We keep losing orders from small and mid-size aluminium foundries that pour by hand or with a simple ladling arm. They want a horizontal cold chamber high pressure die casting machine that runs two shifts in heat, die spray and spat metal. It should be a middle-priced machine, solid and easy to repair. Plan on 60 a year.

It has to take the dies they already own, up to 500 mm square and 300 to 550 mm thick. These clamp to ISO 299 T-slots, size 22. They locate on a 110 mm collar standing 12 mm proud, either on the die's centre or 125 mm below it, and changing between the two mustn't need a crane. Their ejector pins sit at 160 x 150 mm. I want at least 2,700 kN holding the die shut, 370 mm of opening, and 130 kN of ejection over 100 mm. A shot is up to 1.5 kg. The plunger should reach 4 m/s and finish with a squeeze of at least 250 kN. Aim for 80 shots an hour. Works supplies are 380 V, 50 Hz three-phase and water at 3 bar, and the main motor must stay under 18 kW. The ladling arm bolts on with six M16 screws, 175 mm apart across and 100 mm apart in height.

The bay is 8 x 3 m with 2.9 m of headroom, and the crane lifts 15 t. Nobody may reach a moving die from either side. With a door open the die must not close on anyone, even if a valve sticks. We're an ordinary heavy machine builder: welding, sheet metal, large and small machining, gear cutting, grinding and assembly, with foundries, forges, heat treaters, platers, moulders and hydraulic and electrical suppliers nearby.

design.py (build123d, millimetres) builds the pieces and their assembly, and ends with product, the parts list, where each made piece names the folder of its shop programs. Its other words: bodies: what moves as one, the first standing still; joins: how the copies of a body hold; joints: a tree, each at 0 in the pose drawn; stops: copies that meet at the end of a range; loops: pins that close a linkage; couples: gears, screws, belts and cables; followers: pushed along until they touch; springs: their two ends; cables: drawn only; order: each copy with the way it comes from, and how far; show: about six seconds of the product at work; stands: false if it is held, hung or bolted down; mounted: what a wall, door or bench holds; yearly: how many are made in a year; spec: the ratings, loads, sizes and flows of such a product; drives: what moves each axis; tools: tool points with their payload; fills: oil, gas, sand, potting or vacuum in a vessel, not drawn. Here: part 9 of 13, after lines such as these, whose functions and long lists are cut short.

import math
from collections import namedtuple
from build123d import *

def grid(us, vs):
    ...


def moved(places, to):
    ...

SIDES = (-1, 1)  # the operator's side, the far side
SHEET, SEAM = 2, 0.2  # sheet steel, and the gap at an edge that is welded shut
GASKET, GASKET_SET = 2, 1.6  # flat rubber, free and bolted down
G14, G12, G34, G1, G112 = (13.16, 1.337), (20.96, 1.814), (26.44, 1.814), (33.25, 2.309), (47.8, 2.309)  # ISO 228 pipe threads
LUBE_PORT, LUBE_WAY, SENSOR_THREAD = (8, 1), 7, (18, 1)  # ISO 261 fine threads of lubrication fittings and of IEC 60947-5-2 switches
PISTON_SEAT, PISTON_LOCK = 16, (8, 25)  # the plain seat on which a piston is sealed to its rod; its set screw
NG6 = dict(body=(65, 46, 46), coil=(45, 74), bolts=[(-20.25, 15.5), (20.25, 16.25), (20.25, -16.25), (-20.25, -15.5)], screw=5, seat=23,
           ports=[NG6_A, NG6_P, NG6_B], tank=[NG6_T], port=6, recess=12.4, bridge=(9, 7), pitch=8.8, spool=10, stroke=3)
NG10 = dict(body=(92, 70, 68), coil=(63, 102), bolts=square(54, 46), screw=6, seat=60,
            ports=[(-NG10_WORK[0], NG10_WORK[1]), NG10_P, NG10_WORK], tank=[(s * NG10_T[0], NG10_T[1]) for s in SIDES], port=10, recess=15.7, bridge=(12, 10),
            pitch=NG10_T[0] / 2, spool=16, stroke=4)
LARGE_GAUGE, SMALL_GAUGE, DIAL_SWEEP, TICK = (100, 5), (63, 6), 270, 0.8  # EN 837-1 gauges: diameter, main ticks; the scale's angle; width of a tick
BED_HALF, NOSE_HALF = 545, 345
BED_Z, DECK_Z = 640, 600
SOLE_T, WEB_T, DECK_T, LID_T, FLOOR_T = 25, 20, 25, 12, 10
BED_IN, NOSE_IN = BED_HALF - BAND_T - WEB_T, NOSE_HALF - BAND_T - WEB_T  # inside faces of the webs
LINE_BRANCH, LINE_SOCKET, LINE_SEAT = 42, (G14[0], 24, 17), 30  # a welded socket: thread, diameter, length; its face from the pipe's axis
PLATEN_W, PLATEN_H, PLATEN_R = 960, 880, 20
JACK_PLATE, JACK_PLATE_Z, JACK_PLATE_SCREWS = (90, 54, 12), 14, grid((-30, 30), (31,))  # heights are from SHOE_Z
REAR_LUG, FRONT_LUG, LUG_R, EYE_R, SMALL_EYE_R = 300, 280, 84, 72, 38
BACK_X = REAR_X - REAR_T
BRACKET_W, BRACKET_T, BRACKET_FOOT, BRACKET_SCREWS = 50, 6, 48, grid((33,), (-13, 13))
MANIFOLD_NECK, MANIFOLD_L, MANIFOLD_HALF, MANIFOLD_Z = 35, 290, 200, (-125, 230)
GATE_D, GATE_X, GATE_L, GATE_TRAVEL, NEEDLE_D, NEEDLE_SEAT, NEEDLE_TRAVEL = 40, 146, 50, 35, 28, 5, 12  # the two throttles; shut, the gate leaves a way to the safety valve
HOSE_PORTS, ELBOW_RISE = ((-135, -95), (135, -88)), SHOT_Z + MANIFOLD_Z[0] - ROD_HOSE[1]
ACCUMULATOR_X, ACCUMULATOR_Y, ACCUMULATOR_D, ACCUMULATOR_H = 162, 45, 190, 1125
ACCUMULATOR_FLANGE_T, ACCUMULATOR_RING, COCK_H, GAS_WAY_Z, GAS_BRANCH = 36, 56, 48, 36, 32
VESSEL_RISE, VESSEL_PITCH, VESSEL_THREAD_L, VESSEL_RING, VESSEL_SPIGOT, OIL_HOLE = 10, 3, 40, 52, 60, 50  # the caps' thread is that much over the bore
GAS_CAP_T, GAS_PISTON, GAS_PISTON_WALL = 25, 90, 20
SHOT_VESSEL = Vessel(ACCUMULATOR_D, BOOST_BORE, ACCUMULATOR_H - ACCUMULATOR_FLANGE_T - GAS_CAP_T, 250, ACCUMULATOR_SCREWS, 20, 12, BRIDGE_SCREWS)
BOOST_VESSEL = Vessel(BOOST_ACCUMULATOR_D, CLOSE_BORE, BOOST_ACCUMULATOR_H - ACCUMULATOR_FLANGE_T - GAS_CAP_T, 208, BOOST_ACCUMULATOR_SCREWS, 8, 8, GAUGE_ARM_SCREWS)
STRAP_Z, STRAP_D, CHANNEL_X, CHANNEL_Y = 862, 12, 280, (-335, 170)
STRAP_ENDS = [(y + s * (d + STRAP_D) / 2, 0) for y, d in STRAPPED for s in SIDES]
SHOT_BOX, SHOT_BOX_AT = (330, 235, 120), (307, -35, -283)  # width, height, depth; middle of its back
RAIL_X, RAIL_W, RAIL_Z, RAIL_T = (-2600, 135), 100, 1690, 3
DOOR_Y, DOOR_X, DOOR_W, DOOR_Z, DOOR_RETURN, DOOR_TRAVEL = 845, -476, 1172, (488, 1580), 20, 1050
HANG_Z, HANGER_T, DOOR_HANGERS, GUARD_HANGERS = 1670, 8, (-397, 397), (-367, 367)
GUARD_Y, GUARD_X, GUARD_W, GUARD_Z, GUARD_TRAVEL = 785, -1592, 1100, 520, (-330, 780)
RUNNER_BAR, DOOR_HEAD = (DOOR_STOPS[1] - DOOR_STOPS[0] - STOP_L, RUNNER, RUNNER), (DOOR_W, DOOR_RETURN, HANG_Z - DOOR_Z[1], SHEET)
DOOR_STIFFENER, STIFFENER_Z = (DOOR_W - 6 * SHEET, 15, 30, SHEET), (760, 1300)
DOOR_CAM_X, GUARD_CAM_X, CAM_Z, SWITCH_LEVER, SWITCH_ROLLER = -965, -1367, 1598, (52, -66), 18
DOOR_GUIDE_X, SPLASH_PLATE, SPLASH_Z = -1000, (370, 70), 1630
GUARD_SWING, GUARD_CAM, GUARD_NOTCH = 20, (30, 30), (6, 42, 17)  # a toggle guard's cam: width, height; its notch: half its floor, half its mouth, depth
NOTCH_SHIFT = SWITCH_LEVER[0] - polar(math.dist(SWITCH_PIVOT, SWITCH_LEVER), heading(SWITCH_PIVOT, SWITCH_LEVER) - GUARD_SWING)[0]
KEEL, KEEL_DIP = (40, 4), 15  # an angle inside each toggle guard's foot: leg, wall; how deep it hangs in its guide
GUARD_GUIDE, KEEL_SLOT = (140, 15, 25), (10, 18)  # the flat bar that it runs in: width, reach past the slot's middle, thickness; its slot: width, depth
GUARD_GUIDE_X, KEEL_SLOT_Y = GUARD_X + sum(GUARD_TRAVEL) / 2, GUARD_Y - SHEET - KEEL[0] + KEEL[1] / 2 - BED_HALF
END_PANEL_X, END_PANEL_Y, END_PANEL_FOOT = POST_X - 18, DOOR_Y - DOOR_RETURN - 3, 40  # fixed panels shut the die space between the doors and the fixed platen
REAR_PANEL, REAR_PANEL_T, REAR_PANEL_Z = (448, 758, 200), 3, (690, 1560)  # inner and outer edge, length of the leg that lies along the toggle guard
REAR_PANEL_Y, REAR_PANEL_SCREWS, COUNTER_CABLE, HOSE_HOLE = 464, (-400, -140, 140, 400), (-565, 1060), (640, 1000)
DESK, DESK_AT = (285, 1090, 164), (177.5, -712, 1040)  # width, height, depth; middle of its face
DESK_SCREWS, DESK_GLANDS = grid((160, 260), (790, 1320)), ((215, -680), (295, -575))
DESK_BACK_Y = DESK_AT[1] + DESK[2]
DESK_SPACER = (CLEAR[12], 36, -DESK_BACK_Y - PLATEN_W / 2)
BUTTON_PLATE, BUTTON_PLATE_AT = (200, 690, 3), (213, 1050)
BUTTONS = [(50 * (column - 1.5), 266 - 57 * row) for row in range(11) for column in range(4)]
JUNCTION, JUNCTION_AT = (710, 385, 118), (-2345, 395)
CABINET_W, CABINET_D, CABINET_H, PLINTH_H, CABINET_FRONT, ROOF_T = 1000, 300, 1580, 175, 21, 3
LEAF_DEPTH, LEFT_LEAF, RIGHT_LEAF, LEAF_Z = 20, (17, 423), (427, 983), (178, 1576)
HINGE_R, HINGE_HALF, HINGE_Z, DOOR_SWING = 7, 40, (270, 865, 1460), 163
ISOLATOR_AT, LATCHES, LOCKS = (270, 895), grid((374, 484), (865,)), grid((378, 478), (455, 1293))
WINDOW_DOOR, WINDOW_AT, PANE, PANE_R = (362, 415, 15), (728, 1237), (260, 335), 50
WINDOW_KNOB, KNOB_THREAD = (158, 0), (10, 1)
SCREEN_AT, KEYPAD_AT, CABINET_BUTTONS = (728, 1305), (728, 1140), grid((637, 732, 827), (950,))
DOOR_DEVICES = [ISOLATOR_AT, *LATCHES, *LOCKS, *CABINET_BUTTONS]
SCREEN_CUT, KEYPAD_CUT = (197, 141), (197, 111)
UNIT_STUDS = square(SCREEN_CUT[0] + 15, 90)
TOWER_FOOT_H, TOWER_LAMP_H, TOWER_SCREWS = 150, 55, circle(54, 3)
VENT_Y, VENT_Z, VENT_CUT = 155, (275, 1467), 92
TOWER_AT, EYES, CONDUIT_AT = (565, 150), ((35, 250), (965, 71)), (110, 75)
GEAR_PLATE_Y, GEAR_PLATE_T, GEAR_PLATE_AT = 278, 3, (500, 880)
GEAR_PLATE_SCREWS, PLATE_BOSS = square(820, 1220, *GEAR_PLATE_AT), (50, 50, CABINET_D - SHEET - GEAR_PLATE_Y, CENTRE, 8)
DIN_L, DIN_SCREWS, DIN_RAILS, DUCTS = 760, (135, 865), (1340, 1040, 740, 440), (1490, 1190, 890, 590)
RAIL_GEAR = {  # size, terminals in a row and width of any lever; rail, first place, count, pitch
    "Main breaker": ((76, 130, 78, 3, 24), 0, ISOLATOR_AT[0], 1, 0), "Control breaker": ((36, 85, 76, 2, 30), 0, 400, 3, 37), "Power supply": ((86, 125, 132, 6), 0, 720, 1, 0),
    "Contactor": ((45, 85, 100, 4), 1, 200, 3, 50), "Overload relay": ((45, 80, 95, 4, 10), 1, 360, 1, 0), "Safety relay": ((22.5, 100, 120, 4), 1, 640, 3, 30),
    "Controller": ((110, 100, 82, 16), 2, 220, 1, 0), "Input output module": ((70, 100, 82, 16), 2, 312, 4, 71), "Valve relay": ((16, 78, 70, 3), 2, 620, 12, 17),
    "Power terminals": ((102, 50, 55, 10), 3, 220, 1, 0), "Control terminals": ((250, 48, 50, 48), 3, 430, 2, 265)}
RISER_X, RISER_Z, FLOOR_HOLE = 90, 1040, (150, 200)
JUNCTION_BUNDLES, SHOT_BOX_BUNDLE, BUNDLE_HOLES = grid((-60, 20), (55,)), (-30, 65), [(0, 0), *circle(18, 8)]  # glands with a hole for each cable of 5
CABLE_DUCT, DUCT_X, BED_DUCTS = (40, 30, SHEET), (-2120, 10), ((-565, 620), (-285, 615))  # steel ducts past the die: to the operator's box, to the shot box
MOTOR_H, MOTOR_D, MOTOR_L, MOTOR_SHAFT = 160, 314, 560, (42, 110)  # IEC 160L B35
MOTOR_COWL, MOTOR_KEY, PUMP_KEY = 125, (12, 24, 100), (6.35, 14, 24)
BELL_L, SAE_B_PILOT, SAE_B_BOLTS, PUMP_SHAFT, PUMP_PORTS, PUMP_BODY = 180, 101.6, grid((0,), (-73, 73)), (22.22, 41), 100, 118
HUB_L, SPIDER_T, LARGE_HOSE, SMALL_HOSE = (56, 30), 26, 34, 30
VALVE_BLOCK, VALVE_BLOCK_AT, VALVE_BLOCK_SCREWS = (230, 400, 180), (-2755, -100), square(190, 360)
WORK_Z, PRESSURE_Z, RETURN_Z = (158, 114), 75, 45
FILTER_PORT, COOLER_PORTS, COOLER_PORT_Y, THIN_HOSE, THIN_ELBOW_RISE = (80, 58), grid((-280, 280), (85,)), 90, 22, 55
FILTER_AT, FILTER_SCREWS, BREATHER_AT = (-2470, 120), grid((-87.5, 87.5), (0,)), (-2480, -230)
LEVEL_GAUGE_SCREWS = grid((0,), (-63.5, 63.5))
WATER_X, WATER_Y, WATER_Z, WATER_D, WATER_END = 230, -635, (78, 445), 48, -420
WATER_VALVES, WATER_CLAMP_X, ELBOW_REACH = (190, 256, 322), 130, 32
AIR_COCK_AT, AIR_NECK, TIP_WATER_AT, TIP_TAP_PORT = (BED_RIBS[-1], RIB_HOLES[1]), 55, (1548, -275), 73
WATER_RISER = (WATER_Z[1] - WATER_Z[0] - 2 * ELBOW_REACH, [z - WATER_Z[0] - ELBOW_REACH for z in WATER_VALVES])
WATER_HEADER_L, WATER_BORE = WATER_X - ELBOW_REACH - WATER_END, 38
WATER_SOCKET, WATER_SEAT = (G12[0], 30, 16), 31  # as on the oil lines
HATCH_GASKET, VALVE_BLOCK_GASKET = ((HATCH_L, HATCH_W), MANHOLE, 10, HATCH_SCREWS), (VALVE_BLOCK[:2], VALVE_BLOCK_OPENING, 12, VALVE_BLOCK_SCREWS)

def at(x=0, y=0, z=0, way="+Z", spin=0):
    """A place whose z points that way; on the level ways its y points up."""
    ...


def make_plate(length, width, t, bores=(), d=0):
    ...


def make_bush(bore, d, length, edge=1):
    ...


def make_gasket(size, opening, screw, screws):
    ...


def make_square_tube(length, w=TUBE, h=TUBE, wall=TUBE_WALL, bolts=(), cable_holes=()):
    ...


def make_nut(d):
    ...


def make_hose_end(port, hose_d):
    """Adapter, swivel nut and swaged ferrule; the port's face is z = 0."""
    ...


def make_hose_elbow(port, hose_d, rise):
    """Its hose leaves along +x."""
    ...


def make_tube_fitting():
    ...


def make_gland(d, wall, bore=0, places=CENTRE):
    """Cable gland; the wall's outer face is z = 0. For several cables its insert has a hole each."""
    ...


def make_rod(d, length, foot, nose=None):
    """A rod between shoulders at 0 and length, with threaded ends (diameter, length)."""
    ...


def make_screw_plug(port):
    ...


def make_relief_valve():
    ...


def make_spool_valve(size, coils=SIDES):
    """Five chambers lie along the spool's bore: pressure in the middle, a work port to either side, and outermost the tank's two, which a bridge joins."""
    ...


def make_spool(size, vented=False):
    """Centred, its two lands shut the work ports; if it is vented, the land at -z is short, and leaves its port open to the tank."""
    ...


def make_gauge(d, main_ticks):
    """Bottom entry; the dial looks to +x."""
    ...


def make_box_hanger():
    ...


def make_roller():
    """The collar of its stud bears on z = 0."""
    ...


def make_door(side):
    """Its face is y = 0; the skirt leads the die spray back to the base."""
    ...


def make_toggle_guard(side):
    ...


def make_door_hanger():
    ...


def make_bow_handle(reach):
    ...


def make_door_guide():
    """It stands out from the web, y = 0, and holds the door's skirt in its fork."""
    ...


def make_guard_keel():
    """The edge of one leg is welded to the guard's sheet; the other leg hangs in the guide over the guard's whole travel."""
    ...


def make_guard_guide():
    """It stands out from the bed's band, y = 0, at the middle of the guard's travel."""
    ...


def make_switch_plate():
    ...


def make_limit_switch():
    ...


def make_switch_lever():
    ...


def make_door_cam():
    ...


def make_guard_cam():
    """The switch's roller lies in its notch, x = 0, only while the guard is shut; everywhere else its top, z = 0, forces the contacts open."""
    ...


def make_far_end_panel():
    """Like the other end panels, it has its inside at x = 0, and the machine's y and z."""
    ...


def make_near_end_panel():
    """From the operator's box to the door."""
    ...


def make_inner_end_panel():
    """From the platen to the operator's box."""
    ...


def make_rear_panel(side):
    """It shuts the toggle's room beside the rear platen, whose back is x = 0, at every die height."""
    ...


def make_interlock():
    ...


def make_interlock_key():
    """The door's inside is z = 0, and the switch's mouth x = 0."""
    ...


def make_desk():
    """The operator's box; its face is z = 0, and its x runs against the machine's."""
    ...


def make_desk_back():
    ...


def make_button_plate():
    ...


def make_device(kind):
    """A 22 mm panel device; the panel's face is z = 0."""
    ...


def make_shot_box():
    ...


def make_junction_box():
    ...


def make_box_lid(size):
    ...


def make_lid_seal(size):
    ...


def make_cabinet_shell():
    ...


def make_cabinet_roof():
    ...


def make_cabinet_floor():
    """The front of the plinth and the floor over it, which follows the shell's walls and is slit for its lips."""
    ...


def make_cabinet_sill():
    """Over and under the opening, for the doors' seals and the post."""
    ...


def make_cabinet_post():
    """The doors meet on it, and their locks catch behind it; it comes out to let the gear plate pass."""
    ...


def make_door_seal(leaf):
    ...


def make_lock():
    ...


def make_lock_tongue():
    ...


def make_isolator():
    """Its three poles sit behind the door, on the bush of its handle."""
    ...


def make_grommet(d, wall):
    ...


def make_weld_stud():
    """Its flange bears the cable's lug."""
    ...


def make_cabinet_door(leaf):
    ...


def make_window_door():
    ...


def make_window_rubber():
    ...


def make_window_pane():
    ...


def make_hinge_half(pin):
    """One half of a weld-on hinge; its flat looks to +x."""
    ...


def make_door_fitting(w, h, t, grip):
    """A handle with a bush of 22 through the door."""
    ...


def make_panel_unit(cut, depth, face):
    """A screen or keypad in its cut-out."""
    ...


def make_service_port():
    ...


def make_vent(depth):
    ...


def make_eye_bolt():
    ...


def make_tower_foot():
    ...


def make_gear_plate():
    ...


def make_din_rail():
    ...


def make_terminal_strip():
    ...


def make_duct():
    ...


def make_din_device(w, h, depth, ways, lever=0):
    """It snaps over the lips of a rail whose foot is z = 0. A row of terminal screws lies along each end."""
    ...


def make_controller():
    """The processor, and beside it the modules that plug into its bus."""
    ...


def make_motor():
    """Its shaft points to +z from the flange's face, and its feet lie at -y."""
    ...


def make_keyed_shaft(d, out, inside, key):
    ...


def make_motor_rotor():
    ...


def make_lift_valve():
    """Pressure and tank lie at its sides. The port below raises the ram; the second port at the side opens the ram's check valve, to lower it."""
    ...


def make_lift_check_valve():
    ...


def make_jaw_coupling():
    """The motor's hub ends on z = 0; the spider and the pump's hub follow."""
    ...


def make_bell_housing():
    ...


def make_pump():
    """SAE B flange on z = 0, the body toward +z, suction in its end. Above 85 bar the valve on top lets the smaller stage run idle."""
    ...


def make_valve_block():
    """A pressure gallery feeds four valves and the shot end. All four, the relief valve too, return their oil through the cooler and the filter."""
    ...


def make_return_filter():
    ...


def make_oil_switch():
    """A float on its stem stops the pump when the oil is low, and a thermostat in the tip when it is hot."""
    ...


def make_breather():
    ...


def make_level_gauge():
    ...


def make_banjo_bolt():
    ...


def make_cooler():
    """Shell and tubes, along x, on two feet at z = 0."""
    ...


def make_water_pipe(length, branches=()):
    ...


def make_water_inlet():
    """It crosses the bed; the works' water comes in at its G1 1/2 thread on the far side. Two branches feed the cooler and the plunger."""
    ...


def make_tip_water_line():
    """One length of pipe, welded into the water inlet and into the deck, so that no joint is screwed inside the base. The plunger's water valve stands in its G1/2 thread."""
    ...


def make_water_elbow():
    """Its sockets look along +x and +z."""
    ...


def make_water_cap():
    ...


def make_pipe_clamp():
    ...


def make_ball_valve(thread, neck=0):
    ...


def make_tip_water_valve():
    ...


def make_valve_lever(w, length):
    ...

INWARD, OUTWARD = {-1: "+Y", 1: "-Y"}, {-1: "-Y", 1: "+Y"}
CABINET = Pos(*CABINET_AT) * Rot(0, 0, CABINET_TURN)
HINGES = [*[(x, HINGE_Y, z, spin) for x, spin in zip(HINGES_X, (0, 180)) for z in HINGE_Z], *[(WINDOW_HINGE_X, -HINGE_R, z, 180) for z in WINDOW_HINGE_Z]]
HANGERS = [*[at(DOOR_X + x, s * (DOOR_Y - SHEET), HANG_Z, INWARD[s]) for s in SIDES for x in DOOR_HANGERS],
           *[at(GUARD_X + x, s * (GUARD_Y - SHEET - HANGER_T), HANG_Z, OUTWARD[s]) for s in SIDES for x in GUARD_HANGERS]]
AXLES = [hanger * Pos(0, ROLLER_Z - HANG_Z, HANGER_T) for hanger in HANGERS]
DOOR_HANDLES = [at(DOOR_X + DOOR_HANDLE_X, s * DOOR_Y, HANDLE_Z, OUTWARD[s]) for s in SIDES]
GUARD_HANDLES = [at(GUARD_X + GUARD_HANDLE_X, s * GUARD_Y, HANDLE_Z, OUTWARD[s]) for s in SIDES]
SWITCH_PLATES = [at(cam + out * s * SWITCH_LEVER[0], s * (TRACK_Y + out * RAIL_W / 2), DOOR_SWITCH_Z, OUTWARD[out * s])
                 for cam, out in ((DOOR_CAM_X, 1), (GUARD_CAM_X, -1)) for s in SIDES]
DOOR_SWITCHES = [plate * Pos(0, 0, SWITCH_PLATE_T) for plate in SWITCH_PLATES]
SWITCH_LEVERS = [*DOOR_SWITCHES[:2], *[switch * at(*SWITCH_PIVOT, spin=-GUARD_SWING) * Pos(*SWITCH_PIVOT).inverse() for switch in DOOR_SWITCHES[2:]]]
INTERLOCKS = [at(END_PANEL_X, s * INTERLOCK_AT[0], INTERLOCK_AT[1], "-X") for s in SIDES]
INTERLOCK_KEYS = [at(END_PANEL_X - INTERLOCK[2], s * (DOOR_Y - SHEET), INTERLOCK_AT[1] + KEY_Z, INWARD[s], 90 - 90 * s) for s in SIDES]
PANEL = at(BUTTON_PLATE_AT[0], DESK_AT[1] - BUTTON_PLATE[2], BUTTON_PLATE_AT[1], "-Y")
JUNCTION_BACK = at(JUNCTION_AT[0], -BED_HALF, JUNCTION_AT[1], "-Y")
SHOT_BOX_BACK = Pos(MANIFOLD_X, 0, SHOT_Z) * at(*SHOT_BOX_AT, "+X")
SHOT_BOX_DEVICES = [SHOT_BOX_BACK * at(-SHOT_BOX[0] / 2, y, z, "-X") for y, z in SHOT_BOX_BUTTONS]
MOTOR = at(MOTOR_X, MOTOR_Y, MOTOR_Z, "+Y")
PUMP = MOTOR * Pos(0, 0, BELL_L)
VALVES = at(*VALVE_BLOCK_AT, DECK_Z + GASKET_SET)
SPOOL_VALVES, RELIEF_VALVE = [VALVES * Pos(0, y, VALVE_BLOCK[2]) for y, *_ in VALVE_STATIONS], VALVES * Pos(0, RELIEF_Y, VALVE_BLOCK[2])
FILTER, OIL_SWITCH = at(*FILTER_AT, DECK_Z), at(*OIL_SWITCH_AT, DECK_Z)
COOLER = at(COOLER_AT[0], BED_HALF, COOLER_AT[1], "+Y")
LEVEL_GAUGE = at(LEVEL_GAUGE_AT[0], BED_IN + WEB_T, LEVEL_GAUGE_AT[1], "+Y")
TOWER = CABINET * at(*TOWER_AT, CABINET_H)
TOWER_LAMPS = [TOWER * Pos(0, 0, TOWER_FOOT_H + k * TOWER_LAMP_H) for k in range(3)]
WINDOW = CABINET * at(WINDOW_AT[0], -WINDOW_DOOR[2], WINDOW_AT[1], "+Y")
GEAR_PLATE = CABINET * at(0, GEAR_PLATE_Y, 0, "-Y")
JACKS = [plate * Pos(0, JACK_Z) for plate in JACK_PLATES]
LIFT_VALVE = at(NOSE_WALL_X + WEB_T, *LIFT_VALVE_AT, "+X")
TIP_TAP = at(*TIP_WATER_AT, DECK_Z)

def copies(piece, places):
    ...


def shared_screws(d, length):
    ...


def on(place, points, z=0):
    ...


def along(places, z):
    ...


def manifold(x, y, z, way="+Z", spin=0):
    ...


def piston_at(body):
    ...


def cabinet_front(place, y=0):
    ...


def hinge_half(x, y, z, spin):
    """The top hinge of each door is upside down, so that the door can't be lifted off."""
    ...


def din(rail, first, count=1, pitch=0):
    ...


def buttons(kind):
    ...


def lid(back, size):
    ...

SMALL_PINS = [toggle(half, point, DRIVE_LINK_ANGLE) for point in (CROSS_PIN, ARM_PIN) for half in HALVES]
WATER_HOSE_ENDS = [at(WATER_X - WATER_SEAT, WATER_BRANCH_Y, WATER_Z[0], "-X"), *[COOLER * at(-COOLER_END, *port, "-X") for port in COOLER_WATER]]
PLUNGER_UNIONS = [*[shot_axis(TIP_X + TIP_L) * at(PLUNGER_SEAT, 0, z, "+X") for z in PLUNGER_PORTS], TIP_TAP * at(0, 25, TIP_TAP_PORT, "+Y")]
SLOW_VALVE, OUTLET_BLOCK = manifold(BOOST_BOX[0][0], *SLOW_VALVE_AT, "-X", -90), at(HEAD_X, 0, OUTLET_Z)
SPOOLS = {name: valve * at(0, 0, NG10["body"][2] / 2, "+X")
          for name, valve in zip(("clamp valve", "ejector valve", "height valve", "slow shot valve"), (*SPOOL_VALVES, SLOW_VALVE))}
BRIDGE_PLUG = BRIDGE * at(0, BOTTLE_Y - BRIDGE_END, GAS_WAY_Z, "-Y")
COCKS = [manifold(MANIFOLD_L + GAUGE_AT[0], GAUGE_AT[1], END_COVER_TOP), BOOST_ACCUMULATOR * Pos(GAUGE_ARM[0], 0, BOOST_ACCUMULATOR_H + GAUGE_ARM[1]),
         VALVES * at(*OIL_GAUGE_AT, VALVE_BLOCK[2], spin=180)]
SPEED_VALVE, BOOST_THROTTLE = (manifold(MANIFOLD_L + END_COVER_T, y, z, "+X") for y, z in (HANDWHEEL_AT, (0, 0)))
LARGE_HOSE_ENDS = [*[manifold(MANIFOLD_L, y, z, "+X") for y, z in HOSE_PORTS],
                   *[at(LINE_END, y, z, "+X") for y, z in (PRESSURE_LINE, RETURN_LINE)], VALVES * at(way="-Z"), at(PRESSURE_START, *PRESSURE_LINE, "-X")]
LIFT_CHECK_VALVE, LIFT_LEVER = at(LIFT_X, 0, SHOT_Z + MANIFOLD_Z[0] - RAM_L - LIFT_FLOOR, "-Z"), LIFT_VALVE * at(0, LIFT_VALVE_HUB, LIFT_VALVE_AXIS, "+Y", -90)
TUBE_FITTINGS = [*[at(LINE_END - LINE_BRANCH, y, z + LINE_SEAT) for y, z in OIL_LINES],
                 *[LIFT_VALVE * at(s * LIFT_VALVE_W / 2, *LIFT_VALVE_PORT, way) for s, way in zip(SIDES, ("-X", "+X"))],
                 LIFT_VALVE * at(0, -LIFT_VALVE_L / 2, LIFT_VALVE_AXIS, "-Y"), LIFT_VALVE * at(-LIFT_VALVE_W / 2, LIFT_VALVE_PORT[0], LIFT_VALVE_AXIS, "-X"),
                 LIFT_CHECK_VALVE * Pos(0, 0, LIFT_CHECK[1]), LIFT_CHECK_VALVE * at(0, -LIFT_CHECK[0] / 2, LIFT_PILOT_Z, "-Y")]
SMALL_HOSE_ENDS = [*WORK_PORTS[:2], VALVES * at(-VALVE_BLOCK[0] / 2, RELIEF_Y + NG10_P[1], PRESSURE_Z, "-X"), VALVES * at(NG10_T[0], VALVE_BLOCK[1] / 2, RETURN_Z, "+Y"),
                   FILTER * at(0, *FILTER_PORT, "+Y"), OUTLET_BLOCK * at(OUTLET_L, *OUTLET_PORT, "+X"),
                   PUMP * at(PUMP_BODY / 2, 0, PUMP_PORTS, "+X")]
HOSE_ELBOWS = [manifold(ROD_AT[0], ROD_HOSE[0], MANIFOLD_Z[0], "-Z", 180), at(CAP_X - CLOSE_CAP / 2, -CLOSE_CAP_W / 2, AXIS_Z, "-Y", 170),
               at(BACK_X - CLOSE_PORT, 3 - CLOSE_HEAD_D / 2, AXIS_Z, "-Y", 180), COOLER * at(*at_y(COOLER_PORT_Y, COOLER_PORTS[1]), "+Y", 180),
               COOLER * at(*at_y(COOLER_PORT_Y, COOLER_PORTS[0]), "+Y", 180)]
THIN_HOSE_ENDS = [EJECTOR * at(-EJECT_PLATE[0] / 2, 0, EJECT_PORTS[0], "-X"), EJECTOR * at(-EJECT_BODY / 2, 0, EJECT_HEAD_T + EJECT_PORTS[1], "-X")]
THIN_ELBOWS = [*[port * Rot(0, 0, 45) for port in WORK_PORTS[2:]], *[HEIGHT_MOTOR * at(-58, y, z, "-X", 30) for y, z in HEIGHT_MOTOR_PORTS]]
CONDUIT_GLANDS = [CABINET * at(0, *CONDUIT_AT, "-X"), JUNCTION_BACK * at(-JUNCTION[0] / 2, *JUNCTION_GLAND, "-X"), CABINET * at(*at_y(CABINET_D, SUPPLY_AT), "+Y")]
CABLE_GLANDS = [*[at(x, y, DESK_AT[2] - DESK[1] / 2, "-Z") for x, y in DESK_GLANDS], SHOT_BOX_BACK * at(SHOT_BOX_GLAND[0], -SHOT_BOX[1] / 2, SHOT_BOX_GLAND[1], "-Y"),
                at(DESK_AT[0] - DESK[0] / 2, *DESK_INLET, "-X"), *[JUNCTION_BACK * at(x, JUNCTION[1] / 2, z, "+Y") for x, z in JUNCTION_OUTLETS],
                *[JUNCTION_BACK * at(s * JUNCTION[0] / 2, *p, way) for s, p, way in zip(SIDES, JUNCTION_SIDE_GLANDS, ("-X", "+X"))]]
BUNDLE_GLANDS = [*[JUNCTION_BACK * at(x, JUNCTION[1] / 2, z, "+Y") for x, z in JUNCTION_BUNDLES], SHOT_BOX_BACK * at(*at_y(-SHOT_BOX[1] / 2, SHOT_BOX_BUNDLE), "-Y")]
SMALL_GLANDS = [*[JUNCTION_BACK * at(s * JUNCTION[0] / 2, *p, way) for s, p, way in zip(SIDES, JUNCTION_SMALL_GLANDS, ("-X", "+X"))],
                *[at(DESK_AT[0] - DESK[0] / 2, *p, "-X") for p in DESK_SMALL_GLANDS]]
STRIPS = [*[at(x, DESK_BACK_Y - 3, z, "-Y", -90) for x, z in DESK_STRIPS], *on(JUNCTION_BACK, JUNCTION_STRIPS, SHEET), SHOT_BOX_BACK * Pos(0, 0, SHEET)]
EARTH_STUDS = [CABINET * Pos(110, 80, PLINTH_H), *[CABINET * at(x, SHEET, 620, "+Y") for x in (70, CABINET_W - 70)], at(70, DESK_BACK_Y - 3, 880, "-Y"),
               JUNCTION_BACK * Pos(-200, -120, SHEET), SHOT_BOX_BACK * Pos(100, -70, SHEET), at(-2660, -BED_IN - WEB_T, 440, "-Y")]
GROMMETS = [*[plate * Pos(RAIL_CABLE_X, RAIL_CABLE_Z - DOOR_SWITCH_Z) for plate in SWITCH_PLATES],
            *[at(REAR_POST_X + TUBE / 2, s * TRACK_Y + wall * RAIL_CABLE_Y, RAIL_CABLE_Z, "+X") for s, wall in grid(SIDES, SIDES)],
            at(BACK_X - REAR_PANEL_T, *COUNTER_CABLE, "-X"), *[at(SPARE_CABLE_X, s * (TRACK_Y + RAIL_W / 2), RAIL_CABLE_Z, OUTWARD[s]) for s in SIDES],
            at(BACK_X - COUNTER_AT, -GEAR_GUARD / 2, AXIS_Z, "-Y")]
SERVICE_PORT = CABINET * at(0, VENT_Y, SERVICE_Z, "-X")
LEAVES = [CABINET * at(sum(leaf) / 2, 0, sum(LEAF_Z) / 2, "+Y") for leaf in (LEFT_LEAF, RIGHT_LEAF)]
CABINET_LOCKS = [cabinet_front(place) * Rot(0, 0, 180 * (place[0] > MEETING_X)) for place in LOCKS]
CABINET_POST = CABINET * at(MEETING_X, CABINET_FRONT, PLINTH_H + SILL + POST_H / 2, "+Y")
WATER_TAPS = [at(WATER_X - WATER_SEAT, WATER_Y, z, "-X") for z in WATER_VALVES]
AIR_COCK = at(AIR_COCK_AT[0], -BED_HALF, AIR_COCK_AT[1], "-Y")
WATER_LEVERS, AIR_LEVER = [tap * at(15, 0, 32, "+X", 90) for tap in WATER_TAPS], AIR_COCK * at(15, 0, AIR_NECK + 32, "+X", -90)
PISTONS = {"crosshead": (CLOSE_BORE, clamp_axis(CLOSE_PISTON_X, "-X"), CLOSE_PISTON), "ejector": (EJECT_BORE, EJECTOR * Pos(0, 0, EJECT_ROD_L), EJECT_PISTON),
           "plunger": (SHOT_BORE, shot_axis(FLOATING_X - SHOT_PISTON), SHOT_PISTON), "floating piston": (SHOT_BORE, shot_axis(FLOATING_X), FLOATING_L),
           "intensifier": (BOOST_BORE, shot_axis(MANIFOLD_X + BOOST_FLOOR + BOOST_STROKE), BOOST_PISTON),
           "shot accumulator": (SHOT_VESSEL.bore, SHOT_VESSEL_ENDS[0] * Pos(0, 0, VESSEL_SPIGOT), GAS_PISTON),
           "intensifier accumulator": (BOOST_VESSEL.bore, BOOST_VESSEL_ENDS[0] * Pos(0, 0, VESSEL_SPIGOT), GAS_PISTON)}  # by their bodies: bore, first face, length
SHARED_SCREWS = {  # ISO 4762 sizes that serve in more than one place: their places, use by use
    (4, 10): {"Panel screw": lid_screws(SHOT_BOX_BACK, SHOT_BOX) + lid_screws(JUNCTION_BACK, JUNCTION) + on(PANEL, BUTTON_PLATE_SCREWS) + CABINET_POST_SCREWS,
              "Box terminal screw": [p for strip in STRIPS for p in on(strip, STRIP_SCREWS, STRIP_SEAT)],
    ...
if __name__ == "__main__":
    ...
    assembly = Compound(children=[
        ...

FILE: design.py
        at(DOOR_X, -DOOR_Y) * make_door(-1),  # Near door-1
        at(DOOR_X, DOOR_Y, spin=180) * make_door(1),  # Far door-1
        *copies(make_square_tube(*DOOR_HEAD),
                [at(DOOR_X - DOOR_W / 2, s * (DOOR_Y - DOOR_RETURN / 2), (HANG_Z + DOOR_Z[1]) / 2, "+X") for s in SIDES]),  # Door head
        *copies(make_square_tube(*DOOR_STIFFENER),
                [at(DOOR_X - DOOR_STIFFENER[0] / 2, s * (DOOR_Y - SHEET - DOOR_STIFFENER[1] / 2), z, "+X") for s, z in grid(SIDES, STIFFENER_Z)]),  # Door stiffener
        *copies(make_door_cam(), [at(DOOR_CAM_X, s * DOOR_Y, CAM_Z, OUTWARD[s]) for s in SIDES]),  # Door cam
        *copies(make_guard_cam(), [at(GUARD_CAM_X - s * NOTCH_SHIFT, s * (GUARD_Y - DOOR_RETURN - GUARD_CAM[0] / 2), CAM_Z) for s in SIDES]),  # Guard cam
        at(END_PANEL_X) * make_near_end_panel(),  # Near end panel-1
        at(END_PANEL_X) * make_inner_end_panel(),  # Inner end panel-1
        at(END_PANEL_X) * make_far_end_panel(),  # Far end panel-1
        at(BACK_X) * make_rear_panel(-1),  # Near rear panel-1
        at(BACK_X) * make_rear_panel(1),  # Far rear panel-1
        *copies(make_interlock(), INTERLOCKS),  # Door interlock
        *copies(make_interlock_key(), INTERLOCK_KEYS),  # Interlock key
        at(GUARD_X, -GUARD_Y) * make_toggle_guard(-1),  # Near toggle guard-1
        at(GUARD_X, GUARD_Y, spin=180) * make_toggle_guard(1),  # Far toggle guard-1
        *copies(make_door_hanger(), HANGERS),  # Hanger
        *copies(make_roller(), AXLES),  # Roller
        *copies(make_bow_handle(55), DOOR_HANDLES),  # Door handle
        *copies(make_bow_handle(36), GUARD_HANDLES),  # Guard handle
        *copies(make_door_guide(), [at(DOOR_GUIDE_X, s * (BED_IN + WEB_T), spin=90 - 90 * s) for s in SIDES]),  # Door guide
        *copies(make_guard_keel(), [at(GUARD_X, s * (GUARD_Y - SHEET - KEEL[0]), GUARD_Z + KEEL[0], spin=90 + 90 * s) * Rot(180, 0, 0) for s in SIDES]),  # Guard keel
        *copies(make_guard_guide(), [at(GUARD_GUIDE_X, s * BED_HALF, GUARD_Z + KEEL_DIP - GUARD_GUIDE[2], spin=90 - 90 * s) for s in SIDES]),  # Guard guide
        *copies(make_switch_plate(), SWITCH_PLATES),  # Switch plate
        *copies(make_limit_switch(), DOOR_SWITCHES),  # Door switch
        *copies(make_switch_lever(), SWITCH_LEVERS),  # Door switch lever
        *shared_screws(5, 30),  # Cap screw M5x30
        # operator's box, shot box and junction box
        at(*DESK_AT, "+Y") * make_desk(),  # Desk-1
        at(DESK_AT[0], DESK_BACK_Y, DESK_AT[2], "-Y") * make_desk_back(),  # Desk back-1
        *copies(make_bush(*DESK_SPACER), on(at(0, -PLATEN_W / 2, 0, "-Y"), DESK_SCREWS)),  # Desk spacer
        PANEL * Pos(0, 0, -BUTTON_PLATE[2]) * make_button_plate(),  # Button plate-1
        *copies(make_device("lamp"), buttons("L")),  # Pilot lamp
        *copies(make_device("selector"), buttons("S")),  # Selector
        *copies(make_device("mushroom"), buttons("M")),  # Palm button
        *copies(make_device("button"), buttons("A")),  # Amber button
        *copies(make_device("button"), buttons("G") + [cabinet_front(CABINET_BUTTONS[0])]),  # Green button
        *copies(make_device("button"), buttons("R") + [cabinet_front(CABINET_BUTTONS[1])]),  # Red button
        *copies(make_device("mushroom"), buttons("E") + [cabinet_front(CABINET_BUTTONS[2]), SHOT_BOX_DEVICES[0]]),  # Emergency stop
        *copies(make_device("button"), buttons("W") + [SHOT_BOX_DEVICES[1]]),  # White button
        *copies(make_device("button"), buttons("B") + [SHOT_BOX_DEVICES[2]]),  # Black button
        *copies(make_bush(22, 30, 5),
                on(PANEL, BUTTONS, -BUTTON_PLATE[2] - 5) + [p * Pos(0, 0, -SHEET - 5) for p in SHOT_BOX_DEVICES + [cabinet_front(q) for q in sorted(DOOR_DEVICES)]]),  # Device nut
        manifold(MANIFOLD_L, 0, MANIFOLD_Z[0]) * make_box_hanger(),  # Box hanger-1
        SHOT_BOX_BACK * make_shot_box(),  # Shot box-1
        lid(SHOT_BOX_BACK, SHOT_BOX) * make_box_lid(SHOT_BOX),  # Shot box lid-1
        lid(SHOT_BOX_BACK, SHOT_BOX) * make_lid_seal(SHOT_BOX),  # Shot box seal-1
        JUNCTION_BACK * make_junction_box(),  # Junction box-1
        lid(JUNCTION_BACK, JUNCTION) * make_box_lid(JUNCTION),  # Junction box lid-1
        lid(JUNCTION_BACK, JUNCTION) * make_lid_seal(JUNCTION),  # Junction box seal-1
        *copies(make_gland(40, SHEET), CONDUIT_GLANDS),  # Conduit gland
        *copies(make_bush(40, 52, 5), [p * Pos(0, 0, -SHEET - 5) for p in CONDUIT_GLANDS + BUNDLE_GLANDS]),  # Conduit nut
        *copies(make_gland(20, SHEET), CABLE_GLANDS),  # Cable gland
        *copies(make_bush(20, 28, 5), [p * Pos(0, 0, -SHEET - 5) for p in (*CABLE_GLANDS, *SMALL_GLANDS, SERVICE_PORT)]),  # Cable gland nut
        *copies(make_gland(40, SHEET, 5, BUNDLE_HOLES), BUNDLE_GLANDS),  # Multiple gland
        *copies(make_gland(20, SHEET, 9), SMALL_GLANDS),  # Small cable gland
        *copies(make_square_tube(DUCT_X[1] - DUCT_X[0], *CABLE_DUCT), [at(DUCT_X[0], y, z, "+X") for y, z in BED_DUCTS]),  # Cable duct
        *copies(make_terminal_strip(), STRIPS),  # Box terminals
        *copies(make_weld_stud(), EARTH_STUDS),  # Earth stud
        *copies(make_grommet(12, RAIL_T), GROMMETS),  # Grommet
        # cabinet
        CABINET * make_cabinet_shell(),  # Cabinet shell-1
        CABINET * make_cabinet_floor(),  # Cabinet floor-1
        CABINET * Pos(0, 0, CABINET_H - ROOF_T) * make_cabinet_roof(),  # Cabinet roof-1
        *copies(make_grommet(70, REAR_PANEL_T), [CABINET * Pos(*FLOOR_HOLE, PLINTH_H), at(BACK_X - REAR_PANEL_T, *HOSE_HOLE, "-X")]),  # Large grommet
        *copies(make_cabinet_sill(), [CABINET * Pos(CABINET_W / 2, CABINET_FRONT, z) * Rot(0, turn, 0) for z, turn in ((PLINTH_H, 0), (CABINET_H - ROOF_T, 180))]),  # Cabinet sill
        CABINET_POST * make_cabinet_post(),  # Cabinet post-1

        LEAVES[0] * make_cabinet_door(LEFT_LEAF),  # Left cabinet door-1
        LEAVES[1] * make_cabinet_door(RIGHT_LEAF),  # Right cabinet door-1
        LEAVES[0] * make_door_seal(LEFT_LEAF),  # Left door seal-1
        LEAVES[1] * make_door_seal(RIGHT_LEAF),  # Right door seal-1
        WINDOW * make_window_door(),  # Window door-1
        WINDOW * make_window_rubber(),  # Window rubber-1
        WINDOW * at(*WINDOW_KNOB, 0, "-Z") * make_rod(14, 12, (KNOB_THREAD[0], WINDOW_DOOR[2])),  # Window knob-1
        WINDOW * make_window_pane(),  # Window pane-1
        *copies(make_hinge_half(True), [hinge_half(*place, 90) * Pos(0, 0, -HINGE_HALF) for *place, _ in HINGES]),  # Hinge pin half
        *copies(make_hinge_half(False), [hinge_half(*place) for place in HINGES]),  # Hinge socket half
        cabinet_front(ISOLATOR_AT) * make_door_fitting(96, 96, 10, (70, 16, 22)),  # Isolator handle-1
        cabinet_front(ISOLATOR_AT) * make_isolator(),  # Isolator-1
        *copies(make_door_fitting(28, 120, 6, (18, 100, 8)), [cabinet_front(p) for p in LATCHES]),  # Swing handle
        *copies(make_lock(), CABINET_LOCKS),  # Cabinet lock
        *copies(make_lock_tongue(), CABINET_LOCKS),  # Lock tongue
        cabinet_front(SCREEN_AT) * make_panel_unit(SCREEN_CUT, 39, (154, 86)),  # Touch screen-1
        cabinet_front(KEYPAD_AT) * make_panel_unit(KEYPAD_CUT, 30, (180, 90)),  # Keypad-1
        *copies(make_nut(4), [CABINET * at(x, SHEET, z, "+Y") for place in (SCREEN_AT, KEYPAD_AT) for x, z in moved(UNIT_STUDS, place)]),  # Screen nut
        CABINET * at(0, VENT_Y, VENT_Z[0], "-X") * make_vent(50),  # Cabinet fan-1
        CABINET * at(0, VENT_Y, VENT_Z[1], "-X") * make_vent(14),  # Cabinet vent-1
        SERVICE_PORT * make_service_port(),  # Service port-1
        *copies(make_eye_bolt(), on(CABINET, EYES, CABINET_H)),  # Eye bolt
        TOWER * make_tower_foot(),  # Tower foot-1
        TOWER_LAMPS[0] * make_bush(0, 50, TOWER_LAMP_H),  # Tower green lamp-1
        TOWER_LAMPS[1] * make_bush(0, 50, TOWER_LAMP_H),  # Tower amber lamp-1
        TOWER_LAMPS[2] * make_bush(0, 50, TOWER_LAMP_H),  # Tower red lamp-1
        *copies(make_plate(*PLATE_BOSS), [cabinet_front(p, CABINET_D - SHEET) for p in GEAR_PLATE_SCREWS]),  # Plate boss
        GEAR_PLATE * make_gear_plate(),  # Gear plate-1
        *copies(make_din_rail(), on(GEAR_PLATE, grid(GEAR_PLATE_AT[:1], DIN_RAILS), GEAR_PLATE_T)),  # Din rail
        *copies(make_duct(), on(GEAR_PLATE, grid(GEAR_PLATE_AT[:1], DUCTS), GEAR_PLATE_T) + [GEAR_PLATE * at(RISER_X, RISER_Z, GEAR_PLATE_T, spin=90)]),  # Wire duct
        *copies(make_din_device(*RAIL_GEAR["Main breaker"][0]), din(*RAIL_GEAR["Main breaker"][1:])),  # Main breaker
        *copies(make_din_device(*RAIL_GEAR["Control breaker"][0]), din(*RAIL_GEAR["Control breaker"][1:])),  # Control breaker
        *copies(make_din_device(*RAIL_GEAR["Power supply"][0]), din(*RAIL_GEAR["Power supply"][1:])),  # Power supply
        *copies(make_din_device(*RAIL_GEAR["Contactor"][0]), din(*RAIL_GEAR["Contactor"][1:])),  # Contactor
        *copies(make_din_device(*RAIL_GEAR["Overload relay"][0]), din(*RAIL_GEAR["Overload relay"][1:])),  # Overload relay
        *copies(make_din_device(*RAIL_GEAR["Safety relay"][0]), din(*RAIL_GEAR["Safety relay"][1:])),  # Safety relay
        *copies(make_controller(), din(*RAIL_GEAR["Controller"][1:])),  # Controller
        *copies(make_din_device(*RAIL_GEAR["Valve relay"][0]), din(*RAIL_GEAR["Valve relay"][1:])),  # Valve relay
        *copies(make_din_device(*RAIL_GEAR["Power terminals"][0]), din(*RAIL_GEAR["Power terminals"][1:])),  # Power terminals
        *copies(make_din_device(*RAIL_GEAR["Control terminals"][0]), din(*RAIL_GEAR["Control terminals"][1:])),  # Control terminals
        # oil
        MOTOR * make_motor(),  # Motor-1
        MOTOR * make_motor_rotor(),  # Motor shaft-1
        MOTOR * Pos(0, 0, MOTOR_SHAFT[1]) * make_jaw_coupling(),  # Jaw coupling-1
        MOTOR * make_bell_housing(),  # Bell housing-1
        PUMP * make_pump(),  # Pump-1
        PUMP * Rot(0, 180, 0) * make_keyed_shaft(*PUMP_SHAFT, 23.8, PUMP_KEY),  # Pump shaft-1
        VALVES * make_valve_block(),  # Valve block-1
        VALVES * Pos(0, 0, -GASKET_SET / 2) * make_gasket(*VALVE_BLOCK_GASKET),  # Valve block gasket-1
        *copies(make_spool_valve(NG10), [*SPOOL_VALVES, SLOW_VALVE]),  # Spool valve
        *copies(make_spool(NG10, vented=True), SPOOLS.values()),  # Valve spool
        RELIEF_VALVE * make_relief_valve(),  # Relief valve-1
        *copies(make_screw_plug(G12), [VALVES * at(0, -VALVE_BLOCK[1] / 2, PRESSURE_Z, "-Y"), BRIDGE_PLUG]),  # Port plug
        FILTER * make_return_filter(),  # Return filter-1
        at(*BREATHER_AT, DECK_Z) * make_breather(),  # Breather-1
        OIL_SWITCH * make_oil_switch(),  # Oil switch-1
        *copies(make_gauge(*SMALL_GAUGE), along(COCKS[1:], COCK_H)),  # Small gauge
        LEVEL_GAUGE * make_level_gauge(),  # Level gauge-1
        COOLER * make_cooler(),  # Oil cooler-1
        *copies(make_hose_end(G1, LARGE_HOSE), LARGE_HOSE_ENDS),  # Large hose end
        *copies(make_hose_elbow(G34, SMALL_HOSE, ELBOW_RISE), HOSE_ELBOWS),  # Hose elbow
        *copies(make_hose_elbow(G12, THIN_HOSE, THIN_ELBOW_RISE), THIN_ELBOWS),  # Thin hose elbow
        *copies(make_tube_fitting(), TUBE_FITTINGS + PLUNGER_UNIONS),  # Tube fitting
        *copies(make_hose_end(G34, SMALL_HOSE), SMALL_HOSE_ENDS),  # Small hose end
        *copies(make_hose_end(G12, THIN_HOSE), THIN_HOSE_ENDS + WATER_HOSE_ENDS),  # Thin hose end
        LIFT_CHECK_VALVE * make_lift_check_valve(),  # Lift check valve-1
        LIFT_LEVER * make_valve_lever(14, 90),  # Lift valve lever-1
        LIFT_VALVE * make_lift_valve(),  # Lift valve-1
        # water and air
        at(WATER_X, WATER_Y + ELBOW_REACH, WATER_Z[0], "+Y") * make_water_inlet(),  # Water inlet-1
        at() * make_tip_water_line(),  # Tip water line-1
        at(WATER_X, WATER_Y, WATER_Z[0] + ELBOW_REACH) * make_water_pipe(*WATER_RISER),  # Water riser-1
        *copies(make_bush(*WATER_SOCKET), along(WATER_TAPS + WATER_HOSE_ENDS[:1], -WATER_SOCKET[2])),  # Water socket
        *copies(make_bush(*LINE_SOCKET), along(TUBE_FITTINGS[:2], -LINE_SOCKET[2])),  # Line socket
        at(WATER_END, WATER_Y, WATER_Z[1], "+X") * make_water_pipe(WATER_HEADER_L),  # Water header-1
        *copies(make_water_elbow(), [at(WATER_X, WATER_Y, WATER_Z[0], spin=90), at(WATER_X, WATER_Y, WATER_Z[1], "-Z", 180)]),  # Water elbow
        at(WATER_END, WATER_Y, WATER_Z[1], "-X") * make_water_cap(),  # Water cap-1
        at(WATER_CLAMP_X, WATER_Y, WATER_Z[1]) * make_pipe_clamp(),  # Pipe bracket-1
        *copies(make_ball_valve(G12[0]), WATER_TAPS),  # Water valve
        *copies(make_valve_lever(30, 50), WATER_LEVERS),  # Water valve lever
        TIP_TAP * make_tip_water_valve(),  # Tip water valve-1
        AIR_COCK * make_ball_valve(10, AIR_NECK),  # Air cock-1
        AIR_LEVER * make_valve_lever(16, 100),  # Air cock lever-1
        # screws and nuts with several uses
        *shared_screws(4, 10),  # Cap screw M4x10
        *shared_screws(5, 12),  # Cap screw M5x12
        *shared_screws(6, 12),  # Cap screw M6x12
        *shared_screws(6, 70),  # Cap screw M6x70
        *shared_screws(8, 16),  # Cap screw M8x16
        *shared_screws(10, 30),  # Cap screw M10x30
        *shared_screws(10, 55),  # Cap screw M10x55
        *shared_screws(12, 30),  # Cap screw M12x30
        *shared_screws(12, 50),  # Cap screw M12x50
        *shared_screws(12, 90),  # Cap screw M12x90
        *shared_screws(16, 40),  # Cap screw M16x40
        *shared_screws(16, 60),  # Cap screw M16x60
        *shared_screws(16, 100),  # Cap screw M16x100
        *shared_screws(16, 120),  # Cap screw M16x120
        *copies(make_banjo_bolt(), on(LEVEL_GAUGE, LEVEL_GAUGE_SCREWS, 22)),  # Banjo bolt
        *copies(make_nut(12), [CABINET * at(x, y, CABINET_H - ROOF_T, "-Z") for x, y in EYES] + on(manifold(CHANNEL_X, 0, STRAP_Z, "+X"), STRAP_ENDS, 6)
                + along(JACKS, JACK_PLATE[2]) + along(SMALL_PINS, SMALL_EYE_R)),  # Nut M12
    ])

# ================================================================ product
MILD, SHEET_STEEL, TUBE_STEEL, C45, ALLOY = "mild steel S235", "steel DC01", "structural steel S355", "steel C45", "alloy steel 42CrMo4"
CAST_STEEL, DUCTILE, BRONZE, BUSH_STEEL = "cast steel", "ductile iron GJS-600", "bronze CuSn12", "bearing steel 100Cr6"
NAVY, WHITE, GREY, ORANGE = "#262c38 paint", "#d3d6d1 paint", "#a3a8a2 paint", "#f65c08 paint"
GREEN, BLUE, MOTOR_GREEN, EARTH_WIRE = "#35a868 paint", "#2c4a90 paint", "#46524b paint", "#9cc030 plastic"
BLACK, STEEL, CHROME, ZINC, YELLOW_ZINC = "blackened steel", "steel", "chrome", "zinc steel", "brass"
MAIN_MOTOR = "IEC motor 160L B35, 15 kW, 1460 rpm, 380 V"
VANE_PUMP = "double vane pump 35 + 20 cm3 with unloading valve at 85 bar, SAE B flange, suction SAE 1 1/2, outlet G3/4, 175 bar"
ORBIT_MOTOR = "orbital hydraulic motor 200 cm3, SAE A, shaft 25, 380 N m at 140 bar"
SOLENOID = "pull solenoid 24 V 20 W, stroke 15, with return spring and end position switch"
# Every cylinder has its cap side on B, which is open to the tank at rest: no leak past a spool or poppet can make a rod creep out.
MAIN_VALVE = "proportional solenoid spool valve NG10 with plug amplifiers and O-rings, 4/3, spring centred with B to T, 24 V dc 36 W, 180 L/min"
PILOT_VALVE = "solenoid spool valve NG6 with its O-rings, 4/2, spring return, 24 V dc 30 W"
HAND_VALVE = "rotary hand lever valve 4/3, G1/4, detented, A and B to T in the middle, 315 bar"
P_TO_A, P_TO_B, PILOT_ON = NG10["stroke"], -NG10["stroke"], 2 * NG6["stroke"]  # where their coils push the spools
CHARGE_VALVE, STOP_VALVE = "nitrogen charging valve G1/4, 250 bar, with burst disc 210 bar", "nitrogen stop valve G1/2, 250 bar"
LOAD_SWITCH, QUARTER_TURN = "door-mounted isolator 3 pole 63 A 400 V, lockable handle, plate 96", "quarter-turn lock 22 mm, cam 45, grip 43"
DUMP_NEEDLE, BLEED_NEEDLE = "hand needle valve, slip-in cartridge 20 with square flange, 350 bar", "bleed valve G1/4, 400 bar"
LIMIT_SWITCH = "safety limit switch EN 50041, roller lever, 1 NO and 2 NC with positive opening, 24 V"
HINGE, LIGHT_TOWER = "weld-on hinge 14 x 80 with flats", "light tower 50 mm, 3 lamps, LED 24 V 3 W"
WATER_VALVE, AIR_VALVE = "ball valve G1/2 with hose tail", "air ball valve with hose tail and M10 stud"
X, Y, UP = [1, 0, 0], [0, 1, 0], [0, 0, 1]
REAR, NEAR, DOWN = [-1, 0, 0], [0, -1, 0], [0, 0, -1]
LEVELS, FLANKS = (("upper", 0, 1), ("lower", 180, 2)), (("near", -1, 1), ("far", 1, 2))  # name, place, number of the copy
SLIDING, CAMS = ("near door", "far door", "near guard", "far guard"), ("Door cam-1", "Door cam-2", "Guard cam-1", "Guard cam-2")
PLUG_PIECES = {"Small plug": G14, "Middle plug": G1, "Large plug": G112}
EARTHED = ("Cabinet floor-1", "Left cabinet door-1", "Right cabinet door-1", "Desk back-1", "Junction box-1", "Shot box-1", "Near bed web-1")
THROTTLES = (("speed handwheel", SPEED_VALVE, "Speed gate-1", GATE_TRAVEL), ("intensifier knob", BOOST_THROTTLE, "Intensifier needle-1", NEEDLE_TRAVEL))
GAS_PISTONS = [(which, f"{which.lower()} accumulator", vessel.length - 2 * VESSEL_SPIGOT - GAS_PISTON) for which, vessel in (("Shot", SHOT_VESSEL), ("Intensifier", BOOST_VESSEL))]
OILED = [*["rear platen"] * 2, *["upper front link", "lower front link"] * 2, *["upper drive link", "lower drive link"] * 2, *["crosshead"] * 2,
         *["rear platen"] * 2, *["moving platen"] * 6]  # the body of each lube fitting


def made(folder, material, finish, **more):
    return {"folder": folder, "material": material, "finish": finish, **more}


def unit(what, material, finish, grams, **more):
    return {"bought": what, "material": material, "finish": finish, "grams": grams, **more}


def standard(what, finish=BLACK):
    return {"bought": what, "finish": finish}


def male(d, pitch, a, b, axis="Z", place=(0, 0)):
    k = "XYZ".index(axis)
    return {"male": True, "d": d, "pitch": pitch, "from": [*place[:k], a, *place[k:]], "to": [*place[:k], b, *place[k:]]}


def female(*sizes):
    return {**male(*sizes), "male": False}


def rod_threads(d, length, spanner, *ends):
    return [male(*thread, shoulder + way * reach, shoulder + way * 2 * thread[1]) for (thread, reach), shoulder, way in zip(ends, (0, length), SIDES)]


def piston_rod_threads(d, length, spanner, tail, nose, *_):
    return [male(*thread, shoulder + way * reach, shoulder + way * 2 * thread[1]) for (thread, reach), shoulder, way in zip((tail, nose), (-PISTON_SEAT, length), SIDES)]


def piston_threads(bore, length, seat, thread, cushion=0):
    return [female(*thread, PISTON_SEAT + 1 - cushion, length)]


def barrel_threads(vessel):
    reach = VESSEL_THREAD_L + 1 - 2 * VESSEL_PITCH
    return [female(vessel.bore + VESSEL_RISE, VESSEL_PITCH, end, end + way * reach) for end, way in ((0, 1), (vessel.length, -1))]


def cap_threads(vessel):
    return [male(vessel.bore + VESSEL_RISE, VESSEL_PITCH, VESSEL_THREAD_L, 2 * VESSEL_PITCH)]


def wear_ring(size, grams):
    return unit(f"split wear ring ISO 10766 {size} x 9.7, PTFE with bronze", "PTFE", "#7a5230 plastic", grams)


def cartridge(size, grams):
    return unit(f"2-way cartridge valve ISO 7368 size {size}, sleeve with its seals and poppet, 350 bar", "steel", STEEL, grams)


def line_threads(length):
    return [female(*G1, 0, -25), female(*G1, -length, 25 - length)]


def switch_threads(places, thread=SENSOR_THREAD):
    return [female(*thread, 0, BRACKET_T, "X", (0, z)) for z in places]


def strap_threads(d):
    end = CHANNEL_X - ACCUMULATOR_X + 40
    return [male(STRAP_D, 1.75, end, end - 50, "X", (s * (d + STRAP_D) / 2, 0)) for s in SIDES]


def names(piece, last, first=1):
    """Copies of a piece, or of a shared screw in one of its uses."""
    for (d, length), uses in SHARED_SCREWS.items():
        before = 0
        for use, places in uses.items():
            if use == piece:
                return names(f"Cap screw M{d}x{length}", before + last, before + first)
            before += len(places)
    return [f"{piece}-{k}" for k in range(first, last + 1)]


def share(piece, each, k):
    """The k-th lot of a piece's copies."""
    return names(piece, each * k, each * (k - 1) + 1)


def piston_rings(body):
    """The seal and the two wear rings of that body's piston."""
    bore = PISTONS[body][0]
    k = [name for name, piston in PISTONS.items() if piston[0] == bore].index(body) + 1
    return [f"Piston seal {bore}-{k}", *share(f"Wear ring {bore}", 2, k)]


def fittings_on(body):
    return [f"Lube fitting-{k}" for k, oiled in enumerate(OILED, 1) if oiled == body]


def point(place, z=0):
    return list((place * Pos(0, 0, z)).position)


def way_of(place, sign=1):
    return [sign * (a - b) for a, b in zip(point(place, 1), point(place))]


def joined(how, piece, *others):
    return [[other, piece, how] for other in others]


def first(*what):
    return {"put": list(what)}


def put(way, travel, *what):
    return {"put": list(what), "from": way, "travel": travel}


def via(what, *moves):
    return {"put": list(what), "path": [list(move) for move in moves]}


def by(way, distance):
    return [distance * c for c in way]


def ring_of(piece, count, k, travel, aside):
    """The k-th ring of screws round a bar that lies along x: each half comes from its own side."""
    return [via(share(piece, count // 2, 2 * k - 1 + half), (travel, 0, 0), (0, s * math.copysign(aside, travel), 0)) for half, s in enumerate(SIDES)]


def sealed(name, piece, way, travel, *seals):
    return group(name, first(piece), put(way, travel, *seals))


def ringing(body):
    seal, near, far = piston_rings(body)
    return [put(way_of(piston_at(body)), 60, seal), put(way_of(piston_at(body), -1), 45, near), put(way_of(piston_at(body)), 20, far)]
